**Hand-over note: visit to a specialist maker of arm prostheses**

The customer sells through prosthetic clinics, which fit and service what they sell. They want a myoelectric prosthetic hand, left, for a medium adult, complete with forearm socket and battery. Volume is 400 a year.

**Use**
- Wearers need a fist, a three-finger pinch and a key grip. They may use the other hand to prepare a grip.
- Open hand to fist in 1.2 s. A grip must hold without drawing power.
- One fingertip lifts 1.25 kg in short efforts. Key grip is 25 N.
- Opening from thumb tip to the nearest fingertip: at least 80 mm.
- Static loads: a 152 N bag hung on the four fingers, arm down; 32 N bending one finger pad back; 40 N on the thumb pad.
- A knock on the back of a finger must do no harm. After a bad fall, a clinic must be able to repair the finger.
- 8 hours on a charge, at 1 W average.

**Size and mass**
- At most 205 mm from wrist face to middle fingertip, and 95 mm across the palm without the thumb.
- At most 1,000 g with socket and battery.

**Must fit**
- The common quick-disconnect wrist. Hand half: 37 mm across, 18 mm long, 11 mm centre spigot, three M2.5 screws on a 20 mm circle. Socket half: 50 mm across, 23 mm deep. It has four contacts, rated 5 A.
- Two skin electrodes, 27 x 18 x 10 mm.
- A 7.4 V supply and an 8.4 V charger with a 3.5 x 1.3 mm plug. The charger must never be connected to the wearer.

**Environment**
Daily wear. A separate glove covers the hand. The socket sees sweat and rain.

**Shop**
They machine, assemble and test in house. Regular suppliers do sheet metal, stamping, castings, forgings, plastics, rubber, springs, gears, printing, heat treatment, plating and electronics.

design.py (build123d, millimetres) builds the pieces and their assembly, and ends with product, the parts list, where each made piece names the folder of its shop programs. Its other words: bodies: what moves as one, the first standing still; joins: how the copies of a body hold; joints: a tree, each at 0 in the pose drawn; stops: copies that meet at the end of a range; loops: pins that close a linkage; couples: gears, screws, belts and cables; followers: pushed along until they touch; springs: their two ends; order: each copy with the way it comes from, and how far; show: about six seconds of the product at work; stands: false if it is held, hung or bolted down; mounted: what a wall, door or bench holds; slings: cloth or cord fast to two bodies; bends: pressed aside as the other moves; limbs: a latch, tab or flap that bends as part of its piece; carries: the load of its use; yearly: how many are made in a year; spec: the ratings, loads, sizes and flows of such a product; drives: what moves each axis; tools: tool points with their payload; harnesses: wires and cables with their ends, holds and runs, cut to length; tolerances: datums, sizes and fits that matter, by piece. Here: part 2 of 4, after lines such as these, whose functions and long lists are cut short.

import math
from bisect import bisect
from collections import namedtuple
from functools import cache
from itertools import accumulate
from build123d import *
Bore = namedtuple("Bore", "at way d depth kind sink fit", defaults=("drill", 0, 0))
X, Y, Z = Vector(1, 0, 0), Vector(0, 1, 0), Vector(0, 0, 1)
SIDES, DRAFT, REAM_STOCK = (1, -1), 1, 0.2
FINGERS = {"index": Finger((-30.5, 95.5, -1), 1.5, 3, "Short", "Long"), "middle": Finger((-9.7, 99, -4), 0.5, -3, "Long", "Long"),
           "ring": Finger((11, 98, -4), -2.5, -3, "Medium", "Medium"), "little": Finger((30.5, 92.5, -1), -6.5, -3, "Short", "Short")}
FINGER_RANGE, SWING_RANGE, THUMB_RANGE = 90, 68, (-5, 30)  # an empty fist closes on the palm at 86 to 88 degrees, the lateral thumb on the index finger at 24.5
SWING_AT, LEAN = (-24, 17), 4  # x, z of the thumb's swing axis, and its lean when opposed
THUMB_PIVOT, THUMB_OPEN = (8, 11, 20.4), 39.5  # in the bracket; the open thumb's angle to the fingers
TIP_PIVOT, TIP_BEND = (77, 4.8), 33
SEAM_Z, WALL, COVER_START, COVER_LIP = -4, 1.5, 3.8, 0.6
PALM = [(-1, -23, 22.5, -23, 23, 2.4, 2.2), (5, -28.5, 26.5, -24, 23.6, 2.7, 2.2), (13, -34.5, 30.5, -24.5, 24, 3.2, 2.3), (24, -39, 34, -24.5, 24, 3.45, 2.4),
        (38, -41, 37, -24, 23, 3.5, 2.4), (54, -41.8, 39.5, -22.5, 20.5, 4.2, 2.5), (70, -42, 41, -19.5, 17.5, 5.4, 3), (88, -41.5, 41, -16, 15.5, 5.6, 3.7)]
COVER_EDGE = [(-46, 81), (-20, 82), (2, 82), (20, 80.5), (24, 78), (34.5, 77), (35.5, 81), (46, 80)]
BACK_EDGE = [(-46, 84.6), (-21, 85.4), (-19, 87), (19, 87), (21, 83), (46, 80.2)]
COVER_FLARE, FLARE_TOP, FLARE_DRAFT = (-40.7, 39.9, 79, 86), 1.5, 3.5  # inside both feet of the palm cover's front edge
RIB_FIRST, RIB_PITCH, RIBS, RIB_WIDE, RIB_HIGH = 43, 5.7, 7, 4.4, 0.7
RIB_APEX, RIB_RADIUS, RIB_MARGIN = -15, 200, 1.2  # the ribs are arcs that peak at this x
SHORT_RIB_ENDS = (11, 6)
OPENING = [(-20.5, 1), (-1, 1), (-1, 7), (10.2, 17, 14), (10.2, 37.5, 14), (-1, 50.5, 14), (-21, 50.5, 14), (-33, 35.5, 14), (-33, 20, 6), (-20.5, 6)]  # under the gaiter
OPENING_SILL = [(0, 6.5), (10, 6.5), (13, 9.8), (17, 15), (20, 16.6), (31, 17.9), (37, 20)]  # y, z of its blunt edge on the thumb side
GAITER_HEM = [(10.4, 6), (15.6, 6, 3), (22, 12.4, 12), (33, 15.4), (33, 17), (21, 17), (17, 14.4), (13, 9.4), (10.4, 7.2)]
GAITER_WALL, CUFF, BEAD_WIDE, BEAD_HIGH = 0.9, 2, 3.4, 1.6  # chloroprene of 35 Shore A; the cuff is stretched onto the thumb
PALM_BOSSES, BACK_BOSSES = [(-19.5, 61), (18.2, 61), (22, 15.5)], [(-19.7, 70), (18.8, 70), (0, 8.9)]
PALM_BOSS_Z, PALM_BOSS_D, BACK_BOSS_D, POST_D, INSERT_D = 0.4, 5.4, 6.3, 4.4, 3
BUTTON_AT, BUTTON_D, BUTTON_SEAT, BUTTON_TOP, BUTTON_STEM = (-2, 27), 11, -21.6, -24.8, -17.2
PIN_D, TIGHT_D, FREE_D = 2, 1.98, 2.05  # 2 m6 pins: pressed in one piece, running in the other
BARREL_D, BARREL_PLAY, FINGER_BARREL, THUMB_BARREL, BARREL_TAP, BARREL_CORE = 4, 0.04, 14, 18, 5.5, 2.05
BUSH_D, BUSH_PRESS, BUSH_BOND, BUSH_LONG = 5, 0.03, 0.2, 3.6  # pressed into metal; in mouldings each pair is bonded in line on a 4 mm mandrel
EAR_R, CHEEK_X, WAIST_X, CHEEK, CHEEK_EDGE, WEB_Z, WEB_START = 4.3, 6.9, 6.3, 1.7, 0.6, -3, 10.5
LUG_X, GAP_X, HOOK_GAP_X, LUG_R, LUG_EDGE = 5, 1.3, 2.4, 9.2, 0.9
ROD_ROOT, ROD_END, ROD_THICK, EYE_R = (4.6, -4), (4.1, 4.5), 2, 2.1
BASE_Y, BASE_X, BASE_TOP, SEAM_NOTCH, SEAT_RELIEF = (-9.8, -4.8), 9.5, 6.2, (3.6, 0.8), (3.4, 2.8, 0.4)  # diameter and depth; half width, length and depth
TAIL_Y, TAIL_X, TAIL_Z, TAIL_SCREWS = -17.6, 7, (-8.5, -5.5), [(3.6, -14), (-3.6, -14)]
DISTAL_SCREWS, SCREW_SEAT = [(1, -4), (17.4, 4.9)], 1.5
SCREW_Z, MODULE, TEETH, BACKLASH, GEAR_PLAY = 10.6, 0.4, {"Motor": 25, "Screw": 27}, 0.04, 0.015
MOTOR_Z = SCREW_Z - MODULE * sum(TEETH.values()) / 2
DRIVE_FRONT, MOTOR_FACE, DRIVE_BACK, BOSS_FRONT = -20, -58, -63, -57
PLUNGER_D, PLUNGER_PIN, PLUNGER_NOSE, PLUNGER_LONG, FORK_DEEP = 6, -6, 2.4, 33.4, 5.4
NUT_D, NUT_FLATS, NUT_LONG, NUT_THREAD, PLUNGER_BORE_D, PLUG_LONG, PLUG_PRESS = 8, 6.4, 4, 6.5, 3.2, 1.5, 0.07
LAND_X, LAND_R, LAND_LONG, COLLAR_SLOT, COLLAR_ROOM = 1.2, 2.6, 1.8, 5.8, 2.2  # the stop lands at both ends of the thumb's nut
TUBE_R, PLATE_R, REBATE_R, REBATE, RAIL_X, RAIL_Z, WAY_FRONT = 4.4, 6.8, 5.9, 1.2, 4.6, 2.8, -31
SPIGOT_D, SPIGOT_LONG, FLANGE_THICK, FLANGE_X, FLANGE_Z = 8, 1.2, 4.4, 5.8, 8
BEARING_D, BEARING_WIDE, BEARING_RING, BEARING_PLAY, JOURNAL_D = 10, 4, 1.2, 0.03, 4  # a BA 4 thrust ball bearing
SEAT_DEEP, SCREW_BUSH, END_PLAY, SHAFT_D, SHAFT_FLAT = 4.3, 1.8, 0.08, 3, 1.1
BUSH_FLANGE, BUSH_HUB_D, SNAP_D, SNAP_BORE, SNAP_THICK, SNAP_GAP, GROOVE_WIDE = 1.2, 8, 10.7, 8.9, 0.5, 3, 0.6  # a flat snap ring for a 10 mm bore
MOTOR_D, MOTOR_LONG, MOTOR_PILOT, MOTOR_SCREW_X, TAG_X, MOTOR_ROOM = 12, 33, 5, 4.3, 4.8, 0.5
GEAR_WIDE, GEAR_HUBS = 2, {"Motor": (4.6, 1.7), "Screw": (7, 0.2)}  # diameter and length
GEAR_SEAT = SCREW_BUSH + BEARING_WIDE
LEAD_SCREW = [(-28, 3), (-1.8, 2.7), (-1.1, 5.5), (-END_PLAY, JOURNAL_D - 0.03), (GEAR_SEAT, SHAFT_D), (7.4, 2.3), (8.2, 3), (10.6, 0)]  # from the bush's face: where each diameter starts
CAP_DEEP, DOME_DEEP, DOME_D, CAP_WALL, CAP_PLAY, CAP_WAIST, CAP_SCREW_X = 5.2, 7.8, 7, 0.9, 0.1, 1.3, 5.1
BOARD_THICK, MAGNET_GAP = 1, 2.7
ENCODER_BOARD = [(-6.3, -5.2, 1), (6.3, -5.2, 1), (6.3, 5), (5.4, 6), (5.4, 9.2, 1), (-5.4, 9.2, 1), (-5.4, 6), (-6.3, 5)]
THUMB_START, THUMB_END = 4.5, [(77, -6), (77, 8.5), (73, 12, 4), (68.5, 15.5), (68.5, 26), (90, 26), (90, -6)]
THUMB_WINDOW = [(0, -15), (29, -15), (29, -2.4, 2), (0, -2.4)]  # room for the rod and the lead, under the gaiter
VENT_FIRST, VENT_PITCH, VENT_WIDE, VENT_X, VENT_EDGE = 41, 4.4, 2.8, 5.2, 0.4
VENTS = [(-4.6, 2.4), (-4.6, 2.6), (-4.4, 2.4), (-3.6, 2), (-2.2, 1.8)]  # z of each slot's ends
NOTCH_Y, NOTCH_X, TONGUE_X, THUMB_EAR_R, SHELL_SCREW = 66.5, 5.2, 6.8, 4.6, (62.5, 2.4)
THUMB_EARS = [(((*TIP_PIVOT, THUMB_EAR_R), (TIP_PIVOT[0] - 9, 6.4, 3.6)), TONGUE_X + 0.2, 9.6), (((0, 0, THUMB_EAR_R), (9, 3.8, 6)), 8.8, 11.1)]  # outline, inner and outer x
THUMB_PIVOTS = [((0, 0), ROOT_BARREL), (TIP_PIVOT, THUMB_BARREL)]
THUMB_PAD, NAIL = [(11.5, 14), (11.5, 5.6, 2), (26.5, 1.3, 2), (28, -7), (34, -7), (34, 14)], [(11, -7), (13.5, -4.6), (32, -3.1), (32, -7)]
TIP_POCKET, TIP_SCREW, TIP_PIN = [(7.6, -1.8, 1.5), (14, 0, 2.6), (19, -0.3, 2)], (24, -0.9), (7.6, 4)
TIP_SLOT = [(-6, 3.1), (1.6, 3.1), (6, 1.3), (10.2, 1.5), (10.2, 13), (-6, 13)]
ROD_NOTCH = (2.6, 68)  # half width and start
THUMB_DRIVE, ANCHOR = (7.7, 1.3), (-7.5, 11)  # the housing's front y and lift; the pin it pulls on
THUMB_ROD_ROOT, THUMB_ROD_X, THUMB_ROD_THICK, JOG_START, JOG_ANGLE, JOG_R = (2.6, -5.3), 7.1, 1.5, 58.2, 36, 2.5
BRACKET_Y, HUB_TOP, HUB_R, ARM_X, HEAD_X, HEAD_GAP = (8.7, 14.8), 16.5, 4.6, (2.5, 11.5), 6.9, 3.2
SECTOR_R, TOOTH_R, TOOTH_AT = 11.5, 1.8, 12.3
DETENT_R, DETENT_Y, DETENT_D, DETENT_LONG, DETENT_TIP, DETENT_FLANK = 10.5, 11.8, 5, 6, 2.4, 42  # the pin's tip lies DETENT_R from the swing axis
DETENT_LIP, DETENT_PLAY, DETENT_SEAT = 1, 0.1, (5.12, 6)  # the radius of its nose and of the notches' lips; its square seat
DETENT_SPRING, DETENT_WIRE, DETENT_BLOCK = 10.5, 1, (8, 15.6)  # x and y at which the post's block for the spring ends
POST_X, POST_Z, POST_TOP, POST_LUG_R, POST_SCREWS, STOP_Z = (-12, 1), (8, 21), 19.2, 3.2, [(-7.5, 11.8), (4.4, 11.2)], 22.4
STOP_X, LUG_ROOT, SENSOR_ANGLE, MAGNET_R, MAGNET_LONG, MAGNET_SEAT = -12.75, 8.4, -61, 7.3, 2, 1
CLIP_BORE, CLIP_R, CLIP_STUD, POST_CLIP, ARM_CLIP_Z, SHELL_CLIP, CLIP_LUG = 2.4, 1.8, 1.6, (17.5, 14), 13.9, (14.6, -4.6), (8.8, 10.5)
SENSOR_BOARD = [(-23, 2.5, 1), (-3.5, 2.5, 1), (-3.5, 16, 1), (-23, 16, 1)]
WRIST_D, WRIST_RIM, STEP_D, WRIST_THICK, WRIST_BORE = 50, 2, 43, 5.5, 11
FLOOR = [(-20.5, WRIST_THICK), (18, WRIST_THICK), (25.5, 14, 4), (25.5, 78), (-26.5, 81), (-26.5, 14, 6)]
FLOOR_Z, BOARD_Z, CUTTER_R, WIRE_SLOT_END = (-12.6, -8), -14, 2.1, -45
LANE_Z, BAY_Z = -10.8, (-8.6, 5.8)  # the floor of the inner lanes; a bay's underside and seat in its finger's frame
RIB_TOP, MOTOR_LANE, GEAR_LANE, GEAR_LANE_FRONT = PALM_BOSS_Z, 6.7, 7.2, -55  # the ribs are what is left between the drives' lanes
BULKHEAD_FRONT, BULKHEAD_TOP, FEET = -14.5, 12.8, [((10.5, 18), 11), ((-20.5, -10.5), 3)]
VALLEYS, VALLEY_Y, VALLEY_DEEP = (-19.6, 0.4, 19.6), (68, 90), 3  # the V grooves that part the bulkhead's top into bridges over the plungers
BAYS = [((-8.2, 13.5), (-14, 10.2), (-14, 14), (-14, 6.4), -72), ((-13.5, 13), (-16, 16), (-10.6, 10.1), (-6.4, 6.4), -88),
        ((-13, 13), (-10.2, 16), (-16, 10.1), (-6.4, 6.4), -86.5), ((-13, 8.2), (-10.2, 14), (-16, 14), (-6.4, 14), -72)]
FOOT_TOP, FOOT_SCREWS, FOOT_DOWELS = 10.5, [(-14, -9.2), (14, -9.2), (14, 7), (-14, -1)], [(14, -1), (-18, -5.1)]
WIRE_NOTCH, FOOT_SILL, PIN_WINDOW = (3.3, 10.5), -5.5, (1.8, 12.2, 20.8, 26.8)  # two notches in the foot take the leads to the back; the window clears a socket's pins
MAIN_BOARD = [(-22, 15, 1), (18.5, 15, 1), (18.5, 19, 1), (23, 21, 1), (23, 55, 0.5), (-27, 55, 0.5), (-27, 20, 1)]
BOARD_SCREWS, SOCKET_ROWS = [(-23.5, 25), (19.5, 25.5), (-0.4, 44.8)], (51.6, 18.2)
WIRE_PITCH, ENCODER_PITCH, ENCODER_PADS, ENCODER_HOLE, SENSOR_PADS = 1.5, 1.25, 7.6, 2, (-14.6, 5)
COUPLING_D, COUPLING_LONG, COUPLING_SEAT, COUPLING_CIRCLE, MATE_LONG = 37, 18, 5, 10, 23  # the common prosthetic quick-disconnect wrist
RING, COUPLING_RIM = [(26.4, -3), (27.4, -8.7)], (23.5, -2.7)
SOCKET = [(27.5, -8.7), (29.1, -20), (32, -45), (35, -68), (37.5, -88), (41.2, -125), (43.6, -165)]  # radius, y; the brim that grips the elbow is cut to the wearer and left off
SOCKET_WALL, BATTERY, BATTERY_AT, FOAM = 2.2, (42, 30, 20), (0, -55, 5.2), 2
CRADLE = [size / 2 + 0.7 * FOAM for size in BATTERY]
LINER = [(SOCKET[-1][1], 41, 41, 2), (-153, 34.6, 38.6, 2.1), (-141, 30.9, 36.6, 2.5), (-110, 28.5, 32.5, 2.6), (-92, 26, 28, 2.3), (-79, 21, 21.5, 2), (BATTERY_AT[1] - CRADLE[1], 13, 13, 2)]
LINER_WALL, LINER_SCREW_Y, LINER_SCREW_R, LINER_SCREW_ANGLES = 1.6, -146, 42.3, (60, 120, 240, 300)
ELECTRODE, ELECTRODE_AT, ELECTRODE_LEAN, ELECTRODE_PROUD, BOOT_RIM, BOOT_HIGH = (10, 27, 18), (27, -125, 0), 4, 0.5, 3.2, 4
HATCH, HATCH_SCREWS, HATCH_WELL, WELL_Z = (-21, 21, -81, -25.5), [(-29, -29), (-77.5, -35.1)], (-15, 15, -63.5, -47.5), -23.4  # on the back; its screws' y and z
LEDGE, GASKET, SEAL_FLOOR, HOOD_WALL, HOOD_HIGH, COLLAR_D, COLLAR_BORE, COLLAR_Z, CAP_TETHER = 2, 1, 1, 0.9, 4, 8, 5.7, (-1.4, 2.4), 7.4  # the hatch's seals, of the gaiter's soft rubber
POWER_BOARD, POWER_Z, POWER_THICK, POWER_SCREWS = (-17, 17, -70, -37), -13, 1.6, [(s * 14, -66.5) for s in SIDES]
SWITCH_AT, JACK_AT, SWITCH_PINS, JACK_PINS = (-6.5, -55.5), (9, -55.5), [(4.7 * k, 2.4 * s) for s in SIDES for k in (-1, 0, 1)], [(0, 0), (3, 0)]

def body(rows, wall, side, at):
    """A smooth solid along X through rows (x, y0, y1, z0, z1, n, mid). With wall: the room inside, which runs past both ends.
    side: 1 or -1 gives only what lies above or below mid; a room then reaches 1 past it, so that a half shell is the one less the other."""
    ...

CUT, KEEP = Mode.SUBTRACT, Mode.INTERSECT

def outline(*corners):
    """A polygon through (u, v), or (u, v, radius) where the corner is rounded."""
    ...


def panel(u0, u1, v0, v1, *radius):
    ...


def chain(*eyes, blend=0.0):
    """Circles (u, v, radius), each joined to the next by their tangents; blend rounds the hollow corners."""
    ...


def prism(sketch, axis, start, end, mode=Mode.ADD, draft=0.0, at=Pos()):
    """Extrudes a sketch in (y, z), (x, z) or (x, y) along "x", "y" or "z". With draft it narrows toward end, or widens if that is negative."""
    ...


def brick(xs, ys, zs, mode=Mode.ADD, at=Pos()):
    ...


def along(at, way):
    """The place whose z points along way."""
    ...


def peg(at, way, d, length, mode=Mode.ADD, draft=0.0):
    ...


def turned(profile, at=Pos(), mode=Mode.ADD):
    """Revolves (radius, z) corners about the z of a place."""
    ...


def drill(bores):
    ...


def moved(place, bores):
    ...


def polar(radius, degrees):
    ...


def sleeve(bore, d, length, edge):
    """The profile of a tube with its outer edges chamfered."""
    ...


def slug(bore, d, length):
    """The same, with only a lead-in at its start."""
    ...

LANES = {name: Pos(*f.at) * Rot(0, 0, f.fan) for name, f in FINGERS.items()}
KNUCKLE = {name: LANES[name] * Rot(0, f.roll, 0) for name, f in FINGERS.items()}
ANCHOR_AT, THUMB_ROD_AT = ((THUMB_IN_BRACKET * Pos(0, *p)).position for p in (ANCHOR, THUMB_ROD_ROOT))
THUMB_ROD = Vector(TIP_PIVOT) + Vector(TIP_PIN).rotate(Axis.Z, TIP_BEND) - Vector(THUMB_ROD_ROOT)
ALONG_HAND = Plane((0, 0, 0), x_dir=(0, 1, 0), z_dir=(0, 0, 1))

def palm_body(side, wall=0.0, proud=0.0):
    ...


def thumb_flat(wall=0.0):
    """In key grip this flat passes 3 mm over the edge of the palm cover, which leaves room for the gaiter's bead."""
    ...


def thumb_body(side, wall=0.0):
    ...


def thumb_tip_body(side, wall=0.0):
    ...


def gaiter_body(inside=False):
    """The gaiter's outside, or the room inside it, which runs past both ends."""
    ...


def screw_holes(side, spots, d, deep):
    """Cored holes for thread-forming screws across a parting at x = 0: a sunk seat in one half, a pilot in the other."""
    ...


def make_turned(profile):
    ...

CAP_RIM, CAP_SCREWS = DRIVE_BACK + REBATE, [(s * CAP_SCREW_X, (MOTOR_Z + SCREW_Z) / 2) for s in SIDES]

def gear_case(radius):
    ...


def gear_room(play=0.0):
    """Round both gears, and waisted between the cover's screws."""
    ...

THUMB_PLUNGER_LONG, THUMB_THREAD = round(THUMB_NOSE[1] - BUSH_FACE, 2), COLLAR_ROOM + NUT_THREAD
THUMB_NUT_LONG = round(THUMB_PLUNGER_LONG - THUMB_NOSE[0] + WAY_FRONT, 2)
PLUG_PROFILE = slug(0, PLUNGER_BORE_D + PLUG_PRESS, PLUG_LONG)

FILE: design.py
SCREW_BUSH_PROFILE = [*slug(JOURNAL_D, BEARING_D + BEARING_PLAY + BUSH_PRESS, BUSH_FLANGE)[:-1], (BUSH_HUB_D / 2, BUSH_FLANGE), (BUSH_HUB_D / 2, SCREW_BUSH), (JOURNAL_D / 2, SCREW_BUSH)]


def plunger_profile(length, nut):
    r = PLUNGER_D / 2 - 0.025
    return [(0, 0), (NUT_D / 2, 0), (NUT_D / 2, nut), (r, nut), (r, length - 0.4), (r - 0.4, length), (0, length)]


def plunger_bores(length, tapped):
    """The screw's room, the link's eye and the thread."""
    return [Bore((0, 0, length), -Z, PLUNGER_BORE_D, length - tapped, fit=length - tapped), Bore((PLUNGER_D / 2, 0, length - PLUNGER_NOSE), -X, FREE_D, PLUNGER_D, "ream"), Bore((0, 0, 0), Z, 3, tapped + 1, "tap")]


def make_plunger(drilled=True, length=PLUNGER_LONG, nut=NUT_LONG, tapped=NUT_THREAD):
    """Nut and plunger in one; the flats run between the housing's rails."""
    with BuildPart() as plunger:
        turned(plunger_profile(length, nut))
        for s in SIDES:
            brick((s * NUT_FLATS / 2, s * NUT_D), (-NUT_D, NUT_D), (0, nut), CUT)
        brick((-GAP_X, GAP_X), (-NUT_D, NUT_D), (length - FORK_DEEP, length), CUT)
        drill(plunger_bores(length, tapped) * drilled)
    return plunger.part


def make_thumb_plunger(drilled=True):
    """Its long nut is the thumb's end stop: two lands meet the housing's tube when it is open, and two straddle the screw's collar and meet the bush when it is shut.
    The thumb homes on the open stop, slowly and at a third of its current, so the screw always comes free again."""
    with BuildPart() as plunger:
        add(make_plunger(drilled, THUMB_PLUNGER_LONG, THUMB_NUT_LONG, THUMB_THREAD))
        brick((-NUT_D, NUT_D), (-COLLAR_SLOT / 2, COLLAR_SLOT / 2), (0, COLLAR_ROOM), CUT)
        reach = PLUNGER_D / 2 + LAND_R
        sweep = math.degrees(math.acos((LAND_X + LAND_R) / reach))
        with BuildSketch(Plane.XY.offset(THUMB_NUT_LONG)):  # room for the round corners of the nut's way
            for side in (0, 180):
                SlotArc(Edge.make_three_point_arc(*(polar(reach, side + k * sweep) for k in (-1, 0, 1))), 2 * LAND_R + 0.1)
        extrude(amount=-LAND_LONG, mode=CUT)
    return plunger.part


def make_plunger_plug():
    """It shuts the bore behind the fork: grease stays in, and grit out."""
    return make_turned(PLUG_PROFILE)


def make_screw_bush():
    """It guides the lead screw, and its hub backs the thrust bearing. Its flange lies between the seat's shoulder and the snap ring, which takes the collar's push."""
    return make_turned(SCREW_BUSH_PROFILE)


def make_snap_ring():
    """Its groove bears 1100 N, three times what 40 N on the back of the thumb ask."""
    with BuildPart() as ring:
        peg((0, 0, 0), Z, SNAP_D, SNAP_THICK)
        peg((0, 0, 0), Z, SNAP_BORE, SNAP_THICK, CUT)
        brick((0, SNAP_D), (-SNAP_GAP / 2, SNAP_GAP / 2), (0, SNAP_THICK), CUT)
    return ring.part


def make_lead_screw():
    with BuildPart() as screw:
        for (start, d), (end, _) in zip(LEAD_SCREW, LEAD_SCREW[1:]):
            peg((0, 0, start), Z, d, end - start)
        ends = screw.edges().filter_by(GeomType.CIRCLE).sort_by(Axis.Z)
        chamfer([ends[0], ends[-1]], 0.3)
        brick((SHAFT_FLAT, 3), (-3, 3), (GEAR_SEAT, LEAD_SCREW[-1][0]), CUT)
    return screw.part


def d_section(play=0.0):
    with BuildSketch() as shaft:
        Circle(SHAFT_D / 2 + play)
        split(bisect_by=Plane.YZ.offset(SHAFT_FLAT + play), keep=Keep.BOTTOM)
    return shaft.sketch


def make_gear(kind):
    """Both gears are cut on equal blanks: the hob is set further out on the motor's and deeper on the screw's, so the larger one clears the cover."""
    (hub_d, hub), teeth, pressure = GEAR_HUBS[kind], TEETH[kind], math.radians(20)
    pitch, mean = MODULE * teeth / 2, (SCREW_Z - MOTOR_Z) / 2
    base, tip, root = pitch * math.cos(pressure), mean + MODULE, mean - 1.25 * MODULE
    thick = math.pi * MODULE / 2 + 2 * (mean - pitch) * math.tan(pressure) - BACKLASH
    involute = lambda r: math.tan(math.acos(base / r)) - math.acos(base / r)
    half = lambda r: math.degrees(thick / (2 * pitch) + involute(pitch) - involute(max(r, base)))
    with BuildPart() as gear:
        with BuildSketch(Plane.XY.offset(hub)):
            with BuildLine():
                edges = []
                for a in (360 * k / teeth for k in range(teeth)):
                    edges += [Edge.make_three_point_arc(*(polar(r, a + s * half(r)) for r in (root, mean, tip))) for s in SIDES]
                    edges += [Edge.make_line(polar(tip, a - half(tip)), polar(tip, a + half(tip))), Edge.make_line(polar(root, a + half(root)), polar(root, a + 360 / teeth - half(root)))]
                add(edges)
            make_face()
        extrude(amount=GEAR_WIDE)
        peg((0, 0, 0), Z, hub_d, hub)
        prism(d_section(GEAR_PLAY), "z", 0, hub + GEAR_WIDE, CUT)
    return gear.part


CAP_BORES = [Bore((x, CAP_RIM, z), -Y, 1.7, CAP_DEEP + CAP_WALL) for x, z in CAP_SCREWS]


def make_gear_cover(drilled=True):
    """Its floor keeps the motor gear on its shaft."""
    with BuildPart() as cover:
        prism(gear_case(PLATE_R), "y", CAP_RIM, CAP_RIM - CAP_DEEP - CAP_WALL, draft=DRAFT)
        fillet(cover.faces().sort_by(Axis.Y)[0].edges(), 0.5)
        peg((0, CAP_RIM, SCREW_Z), -Y, DOME_D + 2 * CAP_WALL, DOME_DEEP + CAP_WALL, draft=DRAFT)
        fillet(cover.faces().sort_by(Axis.Y)[0].edges(), CAP_WALL)
        loft([Plane.XZ.offset(deep - CAP_RIM) * gear_room(deep * math.tan(math.radians(DRAFT))) for deep in (0, CAP_DEEP)], ruled=True, mode=CUT)
        peg((0, CAP_RIM, SCREW_Z), -Y, DOME_D, DOME_DEEP, CUT, DRAFT)
        drill(CAP_BORES * drilled)
    return cover.part


def make_encoder_board():
    with BuildPart() as board:
        prism(outline(*ENCODER_BOARD), "z", 0, BOARD_THICK)
        for x, d in ((0, ENCODER_HOLE), (TAG_X, 1), (-TAG_X, 1)):
            peg((x, 0, 0), Z, d, BOARD_THICK, CUT)
    return board.part


def make_gearmotor():
    with BuildPart() as case:
        turned([(0.8, -MOTOR_LONG), (MOTOR_D / 2, -MOTOR_LONG), (MOTOR_D / 2, 0), (MOTOR_PILOT / 2 - 0.01, 0), (MOTOR_PILOT / 2 - 0.01, 4), (1.55, 4), (1.55, -8), (5.1, -8), (5.1, 2 - MOTOR_LONG), (0.8, 2 - MOTOR_LONG)])
        for s in SIDES:
            peg((s * MOTOR_SCREW_X, 0, 0), -Z, 1.6, 3.6, CUT)
            peg((s * TAG_X, 0, -MOTOR_LONG), -Z, 0.8, 1.8)
    return case.part


def make_rotor():
    with BuildPart() as rotor:
        turned([(0, -MOTOR_LONG - 4.3), (0.75, -MOTOR_LONG - 4.3), (0.75, 2.1 - MOTOR_LONG), (4.9, 2.1 - MOTOR_LONG), (4.9, -8.1), (SHAFT_D / 2, -8.1), (SHAFT_D / 2, MOTOR_FACE - DRIVE_BACK), (0, MOTOR_FACE - DRIVE_BACK)])
        prism(d_section(), "z", 0, MOTOR_FACE - DRIVE_BACK + GEAR_HUBS["Motor"][1] + GEAR_WIDE)
    return rotor.part


# ---------------------------------------------------------------- thumb pieces
def thumb_fittings(side):
    """Inside a shell: the wall that the drive is screwed to, a rib that steadies its gear plate, and the screw's boss."""
    (front, lift), cradle = THUMB_DRIVE, VENT_FIRST + 1.5 * VENT_PITCH
    with BuildPart() as fittings:
        prism(panel(THUMB_START - 1, front, 6.6, 24), "x", 0, side * 13, draft=0.5)
        for span in ((-12, -2.6), (9, 24)):
            prism(panel(cradle - 0.7, cradle + 0.7, *span), "x", side * 3, side * 13, draft=-0.5)
        peg((0, *SHELL_SCREW), X * side, 5.4 if side > 0 else 4, 13, draft=-DRAFT)
        add(thumb_body(side, WALL / 2), mode=KEEP)
        prism(gear_case(PLATE_R + 0.2), "y", cradle - 2, cradle + 2, CUT, at=Pos(0, 0, lift))
        peg((0, 0, SCREW_Z + lift), Y, SPIGOT_D + 0.3, front + 1, CUT)
        prism(panel(0, front + 1, 6, SCREW_Z + lift), "x", -side, side * 2.6, CUT)  # the spigot's seat is open underneath
    return fittings.part


def thumb_shell_bores(side):
    return [Bore((side * FLANGE_X, THUMB_START, FLANGE_Z + THUMB_DRIVE[1]), Y, 1.8, THUMB_DRIVE[0] - THUMB_START)]


def thumb_ears(side):
    """The inner shell has a third, for the clip that holds the lead on the moving side of the joint."""
    return THUMB_EARS + [(((*SHELL_CLIP, 2), (SHELL_CLIP[0] - 1, 0, 3.2)), *CLIP_LUG)] * (side < 0)


def shell_clip_bores(side):
    return [Bore((-CLIP_LUG[0], *SHELL_CLIP), -X, CLIP_STUD, CLIP_LUG[1] - CLIP_LUG[0])] * (side < 0)


def thumb_openings(side):
    """What the mould's cavity forms: vents, the seats of the pivot screws, and the shell screw's well."""
    with BuildPart() as openings:
        for k, ends in enumerate(VENTS):
            prism(chain(*((VENT_FIRST + k * VENT_PITCH, z, VENT_WIDE / 2) for z in ends)), "x", side * VENT_X, side * 14, draft=-3)
        for pivot, length in THUMB_PIVOTS:
            peg((side * length / 2, *pivot), X * side, 5, 5, draft=-DRAFT)
        if side > 0:
            peg((SCREW_SEAT, *SHELL_SCREW), X, 3.3, 12, draft=-DRAFT)
    return openings.part


def thumb_mouth(side):
    """The room of the tip's tongue, the notch behind it, and one that clears the rod when the thumb is shut."""
    with BuildPart() as mouth:
        prism(panel(TIP_PIVOT[0] - 7.4, 84, -6, 20), "x", -side, side * (TONGUE_X + 0.2), draft=DRAFT)
        prism(outline((-NOTCH_X, NOTCH_Y + 0.2, 2.5), (0, NOTCH_Y), (NOTCH_X, NOTCH_Y + 0.2, 2.5), (NOTCH_X, 80), (-NOTCH_X, 80)), "z", -5, 4)
        prism(panel(ROD_NOTCH[1], TIP_PIVOT[0], 8, 20), "x", -side, side * ROD_NOTCH[0], draft=DRAFT)
    return mouth.part


def thumb_offcuts():
    return panel(-5, THUMB_START, -15, 25), outline(*THUMB_END), outline(*THUMB_WINDOW)


def trim_thumb(side):
    for sketch in thumb_offcuts():
        prism(sketch, "x", -side, side * 14, CUT, -DRAFT)


def make_thumb_shell(side, drilled=True):
    with BuildPart() as shell:
        add(thumb_body(side))
        add(thumb_body(side, WALL), mode=CUT)
        add(thumb_fittings(side))
        trim_thumb(side)
        add(thumb_mouth(side), mode=CUT)
        for eyes, inside, outside in thumb_ears(side):
            prism(chain(*eyes), "x", side * inside, side * outside, draft=DRAFT)
        if side > 0:
            thumb_flat()
        peg((side * (HEAD_X + 0.2), 0, 0), X * side, 6.6, 2)
        add(thumb_openings(side), mode=CUT)
        rims = shell.faces().sort_by(SortBy.AREA)[-1].inner_wires().sort_by(Axis.Y)[:len(VENTS)]
        fillet(rims.edges(), VENT_EDGE)
        for y, z in ((0, 0), TIP_PIVOT):
            peg((0, y, z), X * side, BARREL_D, 12, CUT)
        peg((-side, *SHELL_SCREW), X * side, 1.8 if side > 0 else 1.3, 8, CUT)
        drill((thumb_shell_bores(side) + shell_clip_bores(side)) * drilled)
    return shell.part


def thumb_tip_rooms(side):
    with BuildPart() as rooms:
        prism(chain(*TIP_POCKET), "x", -side * 0.5, side * 6.2, draft=DRAFT)
        prism(outline(*TIP_SLOT), "x", -side * 0.5, side * (THUMB_ROD_THICK / 2 + 0.4))
    return rooms.part


def make_thumb_tip(side):
    with BuildPart() as half:
        add(thumb_tip_body(side))
        prism(outline((0, -8), (5, -8), (5, 5), (7, 12), (0, 12)), "x", -side * 0.5, side * 12, CUT, -DRAFT)
        prism(chain((0, 0, THUMB_EAR_R), (7, 0, 4)), "x", 0, side * TONGUE_X, draft=DRAFT)
        for corners in (THUMB_PAD, NAIL):
            prism(outline(*corners), "x", -side * 0.5, side * 12, CUT, -DRAFT)
        add(thumb_tip_rooms(side), mode=CUT)
        peg((0, 0, 0), X * side, BARREL_D + 0.3, TONGUE_X, CUT)
        peg((side * TONGUE_X, 0, 0), X * -side, BUSH_D + BUSH_BOND, BUSH_LONG, CUT)
        peg((0, *TIP_PIN), X * side, TIGHT_D, 12, CUT)
        screw_holes(side, [TIP_SCREW], 1.6, 5.5)
    return half.part


def make_thumb_pad():
    with BuildPart() as pad:
        add(thumb_tip_body(0))
        prism(outline(*THUMB_PAD), "x", -12, 12, KEEP)
        prism(outline(*NAIL), "x", -12, 12, CUT)
    return pad.part


JOG = THUMB_ROD_X + THUMB_ROD_THICK / 2
THUMB_ROD_BORES = [Bore((x, 0, z + THUMB_ROD_THICK), -Z, FREE_D, THUMB_ROD_THICK, "ream") for x, z in ((0, 0), (THUMB_ROD.length, -JOG))]


def make_thumb_rod():
    """It runs beside the drive, and is cranked to the middle of the tip."""
    t, run, skew = THUMB_ROD_THICK, JOG / math.tan(math.radians(JOG_ANGLE)), THUMB_ROD_THICK * math.tan(math.radians(JOG_ANGLE / 2))
    with BuildPart() as rod:
        prism(outline((-5, 0), (JOG_START, 0, JOG_R), (JOG_START + run, -JOG, JOG_R + t), (90, -JOG), (90, t - JOG), (JOG_START + run + skew, t - JOG, JOG_R), (JOG_START + skew, t, JOG_R + t), (-5, t)), "y", -5, 5)
        prism(chain((0, 0, EYE_R), (THUMB_ROD.length, 0, EYE_R)), "z", -10, 5, KEEP)
        drill(THUMB_ROD_BORES)
    return rod.part


BRACKET_TOP = [Bore((0, HUB_TOP, 0), -Y, BUSH_D, HUB_TOP - BRACKET_Y[0], "ream", BUSH_D + 0.4),
               Bore((polar(MAGNET_R, SENSOR_ANGLE - LEAN)[0], BRACKET_Y[1], polar(MAGNET_R, SENSOR_ANGLE - LEAN)[1]), -Y, 3.1, MAGNET_SEAT, "flat"),
               Bore((THUMB_PIVOT[0], BRACKET_Y[1], ARM_CLIP_Z), -Y, CLIP_STUD, BRACKET_Y[1] - BRACKET_Y[0])]
BRACKET_SIDE = [Bore((THUMB_PIVOT[0] + HEAD_X, *THUMB_PIVOT[1:]), -X, BUSH_D, 2 * HEAD_X, "ream"), Bore((THUMB_PIVOT[0] - HEAD_X, THUMB_ROD_AT.Y, THUMB_ROD_AT.Z), X, TIGHT_D, HEAD_X - HEAD_GAP, "ream"),
                Bore((ARM_X[1], ANCHOR_AT.Y, ANCHOR_AT.Z), -X, TIGHT_D, ARM_X[1] - ARM_X[0], "ream")]


def detent_half(deep):
    """Half the width of the detent pin's wedge, and of its notches, so far behind its tip."""
    return DETENT_TIP / 2 + deep * math.tan(math.radians(DETENT_FLANK))


def make_detent_pin():
    """61 N on its greased flanks hold 0.75 N m before friction, 2.3 times what 40 N on the pad ask. About 15 N at the thumb's end swing it.
    Its square shank keeps the wedge along the notches, so that it rides over their lips on a line: 1300 MPa, half of what would dent them."""
    half = DETENT_D / 2
    shoulder = (half - DETENT_TIP / 2) / math.tan(math.radians(DETENT_FLANK))
    side = [(DETENT_TIP / 2, 0, DETENT_LIP), (half, shoulder), (half, DETENT_LONG)]
    with BuildPart() as pin:
        prism(outline(*side, *((-u, *rest) for u, *rest in side[::-1])), "x", -half, half)
    return pin.part


def make_thumb_bracket(drilled=True):
    """The sector's rim, with both notches, is hardened."""
    x, y, z = THUMB_PIVOT
    tooth = -math.degrees(math.acos((POST_X[0] - SWING_AT[0] - TOOTH_R) / TOOTH_AT)) - SWING_RANGE - LEAN  # it meets the post in the lateral position
    with BuildPart() as bracket:
        with BuildSketch(Plane.XZ.offset(-BRACKET_Y[1])) as plan:
            Circle(SECTOR_R)
            add(outline((0, 0), polar(30, tooth), (30, -30), (30, 0)), mode=KEEP)
            add(chain((0, 0, HUB_R), (*polar(TOOTH_AT, tooth), TOOTH_R)))
            add(panel(*ARM_X, 0, z - 4.7))
            for corner in (polar(SECTOR_R, tooth + 14), (ARM_X[0], HUB_R)):
                fillet(plan.vertices().sort_by_distance((*corner, 0))[0], 1.6)
            for swung in (0, SWING_RANGE):
                notch = [(DETENT_R + deep, s * detent_half(deep), *round_off) for deep, s, *round_off in ((-0.3, 1, 1.05), (-0.3, -1, 1.05), (3, -1), (3, 1))]
                add(outline(*notch), rotation=-LEAN - swung, mode=CUT)
                for s in SIDES:
                    fillet(plan.vertices().sort_by_distance((*polar(SECTOR_R, s * 10 - LEAN - swung), 0))[0], DETENT_LIP)
        extrude(amount=BRACKET_Y[1] - BRACKET_Y[0])
        peg((0, BRACKET_Y[0], 0), Y, 2 * HUB_R - 1, HUB_TOP - BRACKET_Y[0])
        brick((x - HEAD_X, x + HEAD_X), BRACKET_Y, (z - 8, z - 2))
        prism(chain((y, z, EAR_R), (THUMB_ROD_AT.Y, THUMB_ROD_AT.Z, EYE_R)), "x", x - HEAD_X, x + HEAD_X)
        prism(panel(x - HEAD_GAP, x + HEAD_GAP, z - 4.7, z + 12, 1.6), "y", 0, 20, CUT)
        brick((x, x + HEAD_X), (0, 20), (z + EAR_R, z + 12), CUT)  # only the outer cheek carries the rod; the lead passes behind the inner
        prism(chain((x, ANCHOR_AT.Z - 2.2, 1.4), (x, ANCHOR_AT.Z + 3.6, 1.4)), "y", 0, 20, CUT)
        drill((BRACKET_TOP + BRACKET_SIDE) * drilled)
    return bracket.part


POST_TOP_BORES = [Bore((SWING_AT[0], POST_TOP, SWING_AT[1]), -Y, BARREL_D - BARREL_PLAY - 0.02, POST_TOP - WRIST_THICK, "ream"),
                  *(Bore((x, top, z), -Y, 3, top - WRIST_THICK, "tap") for (x, z), top in zip(POST_SCREWS, (POST_TOP, DETENT_BLOCK[1])))]
POST_SIDE_BORES = [Bore((DETENT_BLOCK[0], DETENT_Y, SWING_AT[1]), -X, DETENT_D + DETENT_PLAY, DETENT_BLOCK[0] - POST_X[0], "ream"), Bore((DETENT_BLOCK[0], DETENT_Y, SWING_AT[1]), -X, 6, 10, "tap", fit=7.5),
                   Bore((POST_X[0], DETENT_Y, STOP_Z), X, 2.5, 7, "tap"), Bore((POST_X[1], *POST_CLIP), -X, CLIP_STUD, 3.5, fit=3.5)]


def make_thumb_post(drilled=True):
    """Its two lugs carry the swing shaft; it holds the detent, the adjustable stop and the sensor."""
    (x0, x1), (z0, z1), (toe, toe_top) = POST_X, POST_Z, DETENT_BLOCK
    low, high = BRACKET_Y[0] - 0.05, HUB_TOP + 0.1
    with BuildPart() as post:
        prism(outline((x0, z0), (x1, z0), (x1, z1, 5), (x0, z1)), "y", WRIST_THICK, POST_TOP)  # the lead wraps round this corner as the thumb swings
        prism(outline((x0, z0), (x1, z0), (x1, z1), (x0 + 6, z1, 1.6), (x0 + 6, STOP_Z + 2.8, 1), (x0, STOP_Z + 2.8)), "y", WRIST_THICK, BRACKET_Y[1])
        prism(outline((x0, z0), (toe, z0, 3), (toe, z1), (x0, z1)), "y", WRIST_THICK, toe_top)
        prism(chain((*SWING_AT, POST_LUG_R), (x0, SWING_AT[1] + POST_LUG_R - LUG_ROOT / 2, LUG_ROOT / 2)), "y", WRIST_THICK, POST_TOP)
        prism(outline((-30, low), (x0 - 8, low), (x0 - 6, low - 0.6, 2), (x0, low - 0.6, 1.6), (x0, high, 1.6), (-30, high)), "z", z0, z1, CUT)
        if drilled:
            drill(POST_TOP_BORES + POST_SIDE_BORES)
            square = (-DETENT_SEAT[0] / 2, DETENT_SEAT[0] / 2)
            brick((-1, DETENT_SEAT[1]), square, square, CUT, Pos(x0, DETENT_Y, SWING_AT[1]))
    return post.part


SWING_SHAFT = sleeve(0, BARREL_D - BARREL_PLAY, POST_TOP - WRIST_THICK - 0.1, 0.3)


def make_swing_shaft():
    return make_turned(SWING_SHAFT)


def make_board(corners, holes, d):
    with BuildPart() as board:
        prism(outline(*corners), "z", 0, BOARD_THICK)
        for spot in holes:
            peg((*spot, 0), Z, d, BOARD_THICK, CUT)
    return board.part


def make_sensor_board():
    return make_board(SENSOR_BOARD, POST_SCREWS[:1], 3.2)


def make_main_board():
    """Its parts face the back of the hand, so its x runs against the hand's."""
    return make_board([(-x, *rest) for x, *rest in MAIN_BOARD], [(-x, y) for x, y in BOARD_SCREWS], 2.2)


# ---------------------------------------------------------------- chassis and wrist
TAIL_BORES = [Bore((x, y, TAIL_Z[1]), Z, 2.5, 7.5, "tap", fit=6) for x, y in TAIL_SCREWS]
CHASSIS_BACK = [*(Bore((*p, BOARD_Z), Z, 2, 8.5, "tap", fit=7) for p in BOARD_SCREWS), *(Bore((*p, FLOOR_Z[0]), Z, 2, 7, "tap", fit=5.5) for p in BACK_BOSSES),
                *(Bore((*p, FLOOR_Z[0]), Z, 2.4, PALM_BOSS_Z - FLOOR_Z[0]) for p in PALM_BOSSES)]
CHASSIS_FOOT = [*(Bore((x, WRIST_THICK, z), Y, 3, 11, "tap", 3.3, 9) for x, z in FOOT_SCREWS),
                *(Bore((x, WRIST_THICK, z), Y, FREE_D, 5.5, "ream", 2.6, 4.5) for x, z in FOOT_DOWELS)]
BULKHEAD_BORES = [Bore((0, BULKHEAD_FRONT, SCREW_Z), -Y, SPIGOT_D, BULKHEAD_FRONT - DRIVE_FRONT, "ream"),
                  *(Bore((s * FLANGE_X, BULKHEAD_FRONT, FLANGE_Z), -Y, 1.8, BULKHEAD_FRONT - DRIVE_FRONT) for s in SIDES)]


def tail_pocket():
    return panel(-TAIL_X - 0.15, TAIL_X + 0.15, TAIL_Y - 0.3, 0, CUTTER_R)


def drive_lanes(names, slots):
    """The plan of these drives' lanes, or of the slots for their wires. The outer lanes are open at the side."""
    with BuildSketch() as lanes:
        for name, (*_, slot, end) in zip(FINGERS, BAYS):
            left, right = (8 * (name == outer) for outer in ("index", "little"))
            shapes = [panel(*slot, WIRE_SLOT_END, DRIVE_FRONT, CUTTER_R)] if slots else [
                panel(-half - left, half + right, end, front, CUTTER_R) for half, front in ((MOTOR_LANE, DRIVE_FRONT), (GEAR_LANE, GEAR_LANE_FRONT))]
            if name == "little" and not slots:  # it runs into the ring finger's lane
                shapes.append(panel(-13, 0, end, GEAR_LANE_FRONT + 9, CUTTER_R))
            if name in names:
                add([Pos(0, 0, -FINGERS[name].at[2]) * LANES[name] * shape for shape in shapes])
    return lanes.sketch

def make_chassis(finished=True, opened=True):
    """A tray whose ribs run from the wrist to the knuckles' bulkhead. The outer bays are opened only after their spigot seats are reamed."""
    with BuildPart() as chassis:
        prism(outline(*FLOOR), "z", FLOOR_Z[0], RIB_TOP)
        for xs, top in FEET:
            brick(xs, (WRIST_THICK, FOOT_TOP), (FLOOR_Z[0], top))
        for finger, place, (bay, *_) in zip(FINGERS.values(), LANES.values(), BAYS):
            brick(bay, (DRIVE_FRONT, BASE_Y[0]), (BAY_Z[0], BULKHEAD_TOP - finger.at[2]), at=place)
        for (name, place), (_, front, rear, *_) in zip(LANES.items(), BAYS):
            prism(panel(*front, BASE_Y[0], 5, CUTTER_R), "z", -15, 20, CUT, at=place)
            prism(panel(*front, BULKHEAD_FRONT, 5, CUTTER_R), "z", BAY_Z[1], 20, CUT, at=place)
            prism(panel(*rear, -35, DRIVE_FRONT, CUTTER_R), "z", RIB_TOP - place.position.Z, 20, CUT, at=place)
            prism(panel(-SEAT_RELIEF[0], SEAT_RELIEF[0], BASE_Y[0] - SEAT_RELIEF[1], 0, CUTTER_R), "z", BAY_Z[1] - SEAT_RELIEF[2], 20, CUT, at=place)
            if opened and name in ("index", "little"):  # the outer bays are open, under the cover's shoulders
                s = 1 if name == "little" else -1
                brick((-s * 3.9, s * 11), (DRIVE_FRONT - 1, 0), (SCREW_Z, 20), CUT, place)
        prism(drive_lanes(("index", "little"), False), "z", FLOOR_Z[1], RIB_TOP, CUT)
        prism(drive_lanes(("middle", "ring"), False), "z", LANE_Z, RIB_TOP, CUT)
        prism(drive_lanes(FINGERS, True), "z", -20, RIB_TOP, CUT)
        for s in SIDES:
            prism(panel(*(s * x for x in WIRE_NOTCH), 0, FOOT_TOP + 3, CUTTER_R), "z", -20, RIB_TOP, CUT)
        prism(panel(-WIRE_NOTCH[1], WIRE_NOTCH[1], 0, FOOT_TOP + 6, CUTTER_R), "z", FOOT_SILL, RIB_TOP, CUT)
        prism(panel(*PIN_WINDOW, CUTTER_R), "z", -20, LANE_Z, CUT)
        for spot in BOARD_SCREWS:
            peg((*spot, FLOOR_Z[0]), -Z, POST_D, FLOOR_Z[0] - BOARD_Z)
        for x in VALLEYS * finished:
            prism(outline((x, BULKHEAD_TOP - VALLEY_DEEP), *((x + s * VALLEY_DEEP, BULKHEAD_TOP) for s in SIDES)), "y", *VALLEY_Y, CUT)
        for place in list(KNUCKLE.values()) * finished:
            prism(tail_pocket(), "z", -15, TAIL_Z[1], CUT, at=place)
            drill(moved(place, TAIL_BORES + BULKHEAD_BORES))
        drill((CHASSIS_BACK + CHASSIS_FOOT) * finished)
    return chassis.part


COUPLING_SCREWS = [polar(COUPLING_CIRCLE, a) for a in (30, 150, 270)]
WRIST_PROFILE = [(WRIST_BORE / 2, 0), (WRIST_D / 2 - 0.3, 0), (WRIST_D / 2, 0.3), (WRIST_D / 2, WRIST_RIM), (STEP_D / 2, WRIST_RIM), (STEP_D / 2, WRIST_THICK - 0.3), (STEP_D / 2 - 0.3, WRIST_THICK), (WRIST_BORE / 2, WRIST_THICK)]
WRIST_BORES = [*(Bore((x, 0, z), Y, 3.2, WRIST_THICK, sink=6.9) for x, z in FOOT_SCREWS + POST_SCREWS), *(Bore((x, 0, z), Y, 2.5, WRIST_THICK, "tap") for x, z in COUPLING_SCREWS),
               *(Bore((x, 0, z), Y, TIGHT_D, WRIST_THICK, "ream") for x, z in FOOT_DOWELS)]
FOREARM = along((0, 0, 0), Y)


def make_wrist_plate():
    with BuildPart() as plate:
        turned(WRIST_PROFILE, FOREARM)
        drill(WRIST_BORES)
    return plate.part


def make_wrist_coupling():
    """The hand's half of the quick-disconnect wrist, with its row of locking balls and its coaxial bush."""
    r = COUPLING_D / 2
    with BuildPart() as coupling:
        turned([(0, 3), (WRIST_BORE / 2 - 0.02, 3), (WRIST_BORE / 2 - 0.02, 0), (COUPLING_RIM[0], 0), COUPLING_RIM, (r, COUPLING_RIM[1]), (r, -12), (r + 1.5, -12, 1), (r + 1.5, -15, 1), (r, -15), (r, -COUPLING_LONG), (4.55, -COUPLING_LONG), (4.55, -2), (0, -2)], FOREARM)
        for x, z in COUPLING_SCREWS:
            peg((x, 0, z), -Y, 2.7, COUPLING_LONG, CUT)
            peg((x, -COUPLING_SEAT, z), -Y, 5.2, COUPLING_LONG, CUT)
    return coupling.part


def make_wrist_mate():
    """The socket's half: lamination ring, indexing insert and coaxial plug as one body, with ways through it for the key of the coupling's screws"""
    r = COUPLING_D / 2 + 0.04
    with BuildPart() as mate:
        turned([(0, -2.5), (4.5, -2.5), (4.5, -COUPLING_LONG - 0.04), (r, -COUPLING_LONG - 0.04), (r, -15.04), (r + 1.5, -15.04), (r + 1.5, -11.96), (r, -11.96), (r, RING[0][1]),
                (WRIST_D / 2, RING[0][1]), (WRIST_D / 2, -MATE_LONG), (0, -MATE_LONG)], FOREARM)
        for x, z in COUPLING_SCREWS:
            peg((x, -COUPLING_LONG, z), -Y, 5.2, MATE_LONG, CUT)
    return mate.part


RING_PROFILE = [(WRIST_D / 2 + 0.05, RING[1][1]), RING[1], (RING[0][0], RING[0][1] - 0.4), (RING[0][0] - 0.4, RING[0][1]), (WRIST_D / 2 + 0.05, RING[0][1])]


def make_wrist_ring():
    return make_turned(RING_PROFILE)


# ---------------------------------------------------------------- covers
def cover_fittings(side):
    """Inside a cover: the lip round the wrist plate, and the bosses."""
    with BuildPart() as fittings:
        prism(panel(-40, 40, 0, COVER_START + WALL - 0.3), "z", SEAM_Z, SEAM_Z + side * 30, draft=-0.6)
        if side > 0:
            prism(outline((-STEP_D / 2 - 2, SEAM_Z - 1), (STEP_D / 2 + 2, SEAM_Z - 1), (STEP_D / 2 + 0.6, 1), (-STEP_D / 2 - 0.6, 1)), "y", -1, 7, CUT)
        peg((0, -1, 0), Y, STEP_D + 1.2, 8, CUT)
        for spot in PALM_BOSSES * (side > 0):
            peg((*spot, PALM_BOSS_Z), Z, PALM_BOSS_D, 25, draft=-0.8)
        for spot in BACK_BOSSES * (side < 0):
            peg((*spot, FLOOR_Z[0]), -Z, BACK_BOSS_D, 14, draft=-DRAFT)
        if side < 0:
            peg((*BUTTON_AT, BUTTON_SEAT), -Z, BUTTON_D + 4, 4, draft=-DRAFT)
        add(palm_body(side, WALL / 2), mode=KEEP)
    return fittings.part


def cover_offcuts(side):
    """At the wrist and at the knuckles."""
    return panel(-50, 50, -5, COVER_START - 0.3), outline(*(COVER_EDGE if side > 0 else BACK_EDGE), (46, 95), (-46, 95))


def trim_cover(side):
    for sketch, draft in zip(cover_offcuts(side), (0.6, DRAFT)):
        prism(sketch, "z", SEAM_Z - side, SEAM_Z + side * 30, CUT, -draft)


@cache
def palm_ribs():
    with BuildPart() as ribs:
        for k in range(RIBS):
            crest = RIB_FIRST + k * RIB_PITCH
            on_rib = lambda x: (x, crest - RIB_RADIUS + math.sqrt(RIB_RADIUS ** 2 - (x - RIB_APEX) ** 2))
            y = on_rib(36)[1]
            a, b = next((a, b) for a, b in zip(PALM, PALM[1:]) if b[0] > y)
            start, end = SHORT_RIB_ENDS[k] if k < len(SHORT_RIB_ENDS) else -48, a[2] + (b[2] - a[2]) * (y - a[0]) / (b[0] - a[0]) - RIB_MARGIN
            with BuildSketch(mode=Mode.PRIVATE) as rib:
                SlotArc(Edge.make_three_point_arc(on_rib(start), on_rib((start + end) / 2), on_rib(end)), RIB_WIDE)
            prism(rib.sketch, "z", SEAM_Z, 28, draft=0.8)
        add(palm_body(1, proud=RIB_HIGH), mode=KEEP)
    return ribs.part


def thumb_opening():
    with BuildPart() as opening:
        prism(outline(*OPENING), "z", OPENING_SILL[0][1] - 2, 27, draft=2)
    return opening.part


def cover_flare(mode):
    """The upright feet of the palm cover's front edge are flared inside, so that the mould shuts on a slope there."""
    prism(panel(*COVER_FLARE), "z", SEAM_Z - 1, FLARE_TOP, mode, FLARE_DRAFT)


def lower_thumb_side():
    with BuildPart() as room:
        prism(outline(*OPENING_SILL, (OPENING_SILL[-1][0] + 2, 30), (0, 30)), "x", -45, -16)
        prism(outline((-20, 0), (-10, 0), (-10, 31), (-17, 31)), "y", -1, 45, CUT)
    add(room.part, mode=CUT)


def make_palm_cover():
    with BuildPart() as cover:
        add(palm_body(1))
        add(palm_ribs())
        add(palm_body(1, WALL), mode=CUT)
        add(cover_fittings(1))
        trim_cover(1)
        skin = cover.faces().sort_by_distance((0, COVER_EDGE[2][1] - 1, PALM[-2][4]))[0]
        front = Wire.make_polygon(COVER_EDGE, close=False)
        fillet([e for e in skin.edges() if front.distance_to(((e @ 0.5).X, (e @ 0.5).Y, 0)) < 0.5], COVER_LIP)
        add(thumb_opening(), mode=CUT)
        lower_thumb_side()
        cover_flare(CUT)
        for spot in PALM_BOSSES:
            peg((*spot, PALM_BOSS_Z), Z, INSERT_D + 0.02, 4, CUT, 0.7)
            peg((*spot, PALM_BOSS_Z), Z, 2.6, 10 if spot[1] < RIB_FIRST else 15, CUT, 0.8)
    return cover.part


def back_openings():
    with BuildPart() as openings:
        for spot in BACK_BOSSES:
            peg((*spot, FLOOR_Z[0] - WALL), -Z, 4.2, 14, draft=-DRAFT)
        peg((*BUTTON_AT, BUTTON_SEAT), -Z, BUTTON_D + 0.3, 6, draft=-DRAFT)
    return openings.part


def make_back_cover():
    with BuildPart() as cover:
        add(palm_body(-1))
        add(palm_body(-1, WALL), mode=CUT)
        add(cover_fittings(-1))
        trim_cover(-1)
        add(back_openings(), mode=CUT)
        for spot in BACK_BOSSES:
            peg((*spot, FLOOR_Z[0]), -Z, 2.4, WALL, CUT)
    return cover.part


BUTTON_PROFILE = [(0, 0), (1.4, 0), (1.5, BUTTON_STEM - BUTTON_TOP - 1.2), (BUTTON_D / 2 - 1.1, BUTTON_STEM - BUTTON_TOP - 1.2), (BUTTON_D / 2 - 1, BUTTON_STEM - BUTTON_SEAT - 1), (BUTTON_D / 2 + 1.8, BUTTON_STEM - BUTTON_SEAT - 1),
                  (BUTTON_D / 2 + 1.8, BUTTON_STEM - BUTTON_SEAT), (BUTTON_D / 2, BUTTON_STEM - BUTTON_SEAT), (BUTTON_D / 2 - 0.1, BUTTON_STEM - BUTTON_TOP, 0.6), (0, BUTTON_STEM - BUTTON_TOP)]


def make_button():
    return make_turned(BUTTON_PROFILE)


def gaiter_bead():
    """A bead round the gaiter's foot. Its groove snaps over the edge of the palm cover's opening."""
    with BuildPart() as bead:
        for by, mode in ((BEAD_WIDE, Mode.ADD), (-1.8, CUT)):
            prism(offset(outline(*OPENING), by, mode=Mode.PRIVATE), "z", 12.5, 30, mode)
        brick((-45, 20), (-5, 9), (0, 30), CUT)
        brick((-45, -18), (-5, 21), (0, 30), CUT)
        brick((-45, -18), (-5, 38.5), (0, 16.4), CUT)  # the index finger's gear case
        with BuildPart():  # along the sill it is a plain hem, clear of the thumb's bracket
            prism(outline(*GAITER_HEM), "x", -45, -25)
            add(palm_body(1, WALL / 4), mode=CUT)
        add(palm_body(1, proud=BEAD_HIGH), mode=KEEP)
        add(palm_body(1, WALL + 1), mode=CUT)
    return bead.part


def make_gaiter():
    with BuildPart() as gaiter:
        add(gaiter_body())
        add(gaiter_body(inside=True), mode=CUT)
        add(palm_body(1, WALL / 2), mode=CUT)
        add(gaiter_bead())
        with BuildPart(mode=CUT):
            add(palm_body(1))
            add(palm_ribs())
            add(palm_body(1, WALL), mode=CUT)
            add(thumb_opening(), mode=CUT)
        peg((0, -4, 0), Y, WRIST_D + 1.2, COVER_START + 4, CUT)
    return gaiter.part


# ---------------------------------------------------------------- socket
def socket_body(wall=0.0):
    with BuildPart() as solid:
        with BuildSketch():
            with BuildLine():
                side = Spline(*[(r - wall, y) for r, y in SOCKET])
                Polyline(side @ 1, (0, SOCKET[-1][1]), (0, SOCKET[0][1]), side @ 0)
            make_face()
        revolve(axis=Axis.Y)
    return solid.part


def inset(spans, by, radius):
    return panel(*(edge + by * s for edge, s in zip(spans, SIDES * 2)), radius - by)


LINER_SCREWS = [Pos(0, LINER_SCREW_Y, 0) * Rot(0, angle, 0) * Pos(0, 0, LINER_SCREW_R) for angle in LINER_SCREW_ANGLES]
ELECTRODES = [Rot(0, angle, 0) * Pos(ELECTRODE_AT) * Rot(0, 0, ELECTRODE_LEAN) for angle in (0, 180)]


def hatch_rim(outer, inner):
    """A band round the hatch, from the outside down to the gasket's seat."""
    with BuildPart() as rim:
        prism(inset(HATCH, outer, 5), "z", -45, 0)
        prism(inset(HATCH, inner, 5), "z", -45, 0, CUT)
        add(socket_body(SOCKET_WALL + 0.7 * GASKET), mode=CUT)
    return rim.part


def make_socket():
    (wide, long, high), (_, y, z) = CRADLE, BATTERY_AT
    bay = (y - long + 1, y + long + 2)
    with BuildPart() as socket:
        add(socket_body())
        with BuildPart(mode=CUT):
            add(socket_body(SOCKET_WALL))
            brick((-45, 45), (0, -MATE_LONG - 1.5), (-45, 45), CUT)
            with BuildPart(mode=CUT):  # the hatch's ledge
                prism(inset(HATCH, -1.5, 5), "z", -45, 0)
                add(socket_body(SOCKET_WALL + 0.7 * GASKET + 1.6), mode=CUT)
        prism(inset(HATCH, LEDGE, 5), "z", -45, POWER_Z, CUT)
        for spot, seat in HATCH_SCREWS:
            peg((0, spot, seat), Z, 6.5, 8)
        with BuildPart(mode=CUT):
            prism(inset(HATCH, -0.25, 5), "z", -45, 0)
            add(socket_body(SOCKET_WALL), mode=CUT)
        add(hatch_rim(-0.25, LEDGE), mode=CUT)
        with BuildPart():  # the battery's cradle, which carries the power board on its back
            brick((-45, 45), bay, (z - high - 2, z - high))
            brick((-45, 45), bay, (z - 1, z + 1))
            for s, spot in zip(SIDES, POWER_SCREWS):
                brick((s * 12, s * 14), bay, (z - high, 45))
                brick((s * (POWER_BOARD[1] - 1), s * (POWER_BOARD[1] + 1)), bay, (POWER_Z, z - high))
                peg((*spot, POWER_Z), Z, 6, z - high - POWER_Z)
            brick((-wide, wide), (-90, y + long), (z - high, z + high), CUT)
            brick((-12, 12), (-90, 0), (z - high, z + high), CUT)
            add(socket_body(SOCKET_WALL / 2), mode=KEEP)
        peg((0, 0, 0), -Y, WRIST_D + 0.2, MATE_LONG, CUT)
        peg((0, 0, 0), -Y, WRIST_D - 5, MATE_LONG + 2, CUT)
        drill([*(Bore((0, *spot), Z, 1.8, 8) for spot in HATCH_SCREWS), *(Bore((*spot, POWER_Z), Z, 1.8, 5.6) for spot in POWER_SCREWS)])
        for place in LINER_SCREWS:
            turned([(0, -4), (1.6, -4), (1.6, 0), (3, 0), (3, 2), (0, 2)], place, CUT)
    return socket.part


def make_socket_liner():
    """The limb's cup. It is closed, so no sweat reaches the battery, which its end holds in the cradle."""
    rows = [(y, -wide, wide, -high, high, n, 0) for y, wide, high, n in LINER]
    with BuildPart() as liner:
        add(body(rows, 0, 0, ALONG_HAND))
        with BuildPart():
            for place in LINER_SCREWS:
                turned([(0, -14), (4, -14), (4, 0), (1.2, 0), (1.2, -7.1), (0, -7.1)], place)
            add(socket_body(SOCKET_WALL + 0.03), mode=KEEP)
        with BuildPart(mode=CUT):
            add(body(rows, LINER_WALL, 0, ALONG_HAND))
            brick((-45, 45), (0, LINER[-1][0] - LINER_WALL), (-45, 45), CUT)
        for place in ELECTRODES:
            prism(electrode_plan(BOOT_RIM + 1.6), "x", 0, BOOT_HIGH, at=place)
            prism(electrode_plan(BOOT_RIM + 0.03), "x", -3, 10, CUT, at=place)
    return liner.part


def electrode_plan(by):
    return inset([s * size / 2 for size in ELECTRODE[1:] for s in (-1, 1)], -by, 1.5)


def make_electrode_boot():
    """It seals the liner's window, and its web springs the electrode against the skin."""
    with BuildPart() as boot:
        prism(electrode_plan(BOOT_RIM), "x", 0, BOOT_HIGH)
        prism(electrode_plan(BOOT_RIM - 1), "x", 1, BOOT_HIGH, CUT)
        prism(electrode_plan(1), "x", 0, 7)
        prism(electrode_plan(-0.5), "x", 0, 7, CUT)
    return boot.part


def make_hatch():
    """Switch and jack lie in a well, clear of knocks."""
    with BuildPart() as hatch:
        prism(inset(HATCH, 0, 5), "z", -45, 0)
        add(socket_body(SOCKET_WALL), mode=CUT)
        prism(inset(HATCH_WELL, -1.4, 4), "z", -45, WELL_Z + 1.4)
        add(socket_body(), mode=KEEP)
        prism(inset(HATCH_WELL, 0, 4), "z", -45, WELL_Z, CUT)
        brick((-3.6, 3.6), (-2.4, 2.4), (-45, 0), CUT, Pos(SWITCH_AT))
        peg((*JACK_AT, 0), -Z, COLLAR_D + 1, 45, CUT)
        for spot in HATCH_SCREWS:
            turned([(0, -3), (1.25, -3), (1.25, 0), (2.3, 0), (2.3, 3), (0, 3)], along((0, *spot), -Z), CUT)
    return hatch.part


def switch_hood(wall):
    """The room over the switch's lever, or with wall the hood's outside."""
    with BuildPart() as hood:
        prism(inset((-4.7, 4.7, -3.5, 3.5), -wall, 2), "z", 0, HOOD_HIGH + wall, draft=15, at=Pos(JACK_AT[0] - SWITCH_AT[0], 0))
    return hood.part


def make_well_boot():
    """It is bonded over the whole floor of the well. The switch is slid through its thin hood, and its collar is stretched round the jack, on whose axis its origin lies."""
    (x0, x1, y0, y1), (x, y) = HATCH_WELL, JACK_AT
    with BuildPart() as boot:
        prism(inset((x - x1, x - x0, y0 - y, y1 - y), 0.3, 4), "z", 0, SEAL_FLOOR)
        add(switch_hood(HOOD_WALL))
        add(switch_hood(0), mode=CUT)
        peg((CAP_TETHER, 0, 0), Z, 3.6, COLLAR_Z[1])
        for d, mode in ((COLLAR_D, Mode.ADD), (COLLAR_BORE, CUT)):
            peg((0, 0, COLLAR_Z[0]), Z, d, COLLAR_Z[1] - COLLAR_Z[0], mode)
        chamfer(boot.faces().sort_by(Axis.Z)[0].inner_wires()[0].edges(), 0.5)
    return boot.part


def make_jack_cap():
    """It plugs the boot's collar, and folds back on its tether for charging."""
    with BuildPart() as cap:
        prism(chain((0, 0, COLLAR_D / 2), (0, -5, 1.8)), "z", 0, SEAL_FLOOR)
        prism(chain((0, 0, 1.8), (CAP_TETHER, 0, 1.8)), "z", 0, SEAL_FLOOR)
        turned([(0, 0), (COLLAR_BORE / 2 + 0.2, 0), (COLLAR_BORE / 2 + 0.2, -1.4), (COLLAR_BORE / 2 - 0.2, -1.8), (0, -1.8)])
    return cap.part


def make_power_board():
    """Its parts face the hatch, so its x runs against the hand's."""
    with BuildPart() as board:
        prism(panel(*POWER_BOARD, 1), "z", 0, POWER_THICK)
        pins = [(u - x, v + y) for (x, y), row in ((SWITCH_AT, SWITCH_PINS), (JACK_AT, JACK_PINS)) for u, v in row]
        drill([Bore((*spot, 0), Z, d, POWER_THICK) for spots, d in ((POWER_SCREWS, 2.4), (pins, 1.4)) for spot in spots])
    return board.part
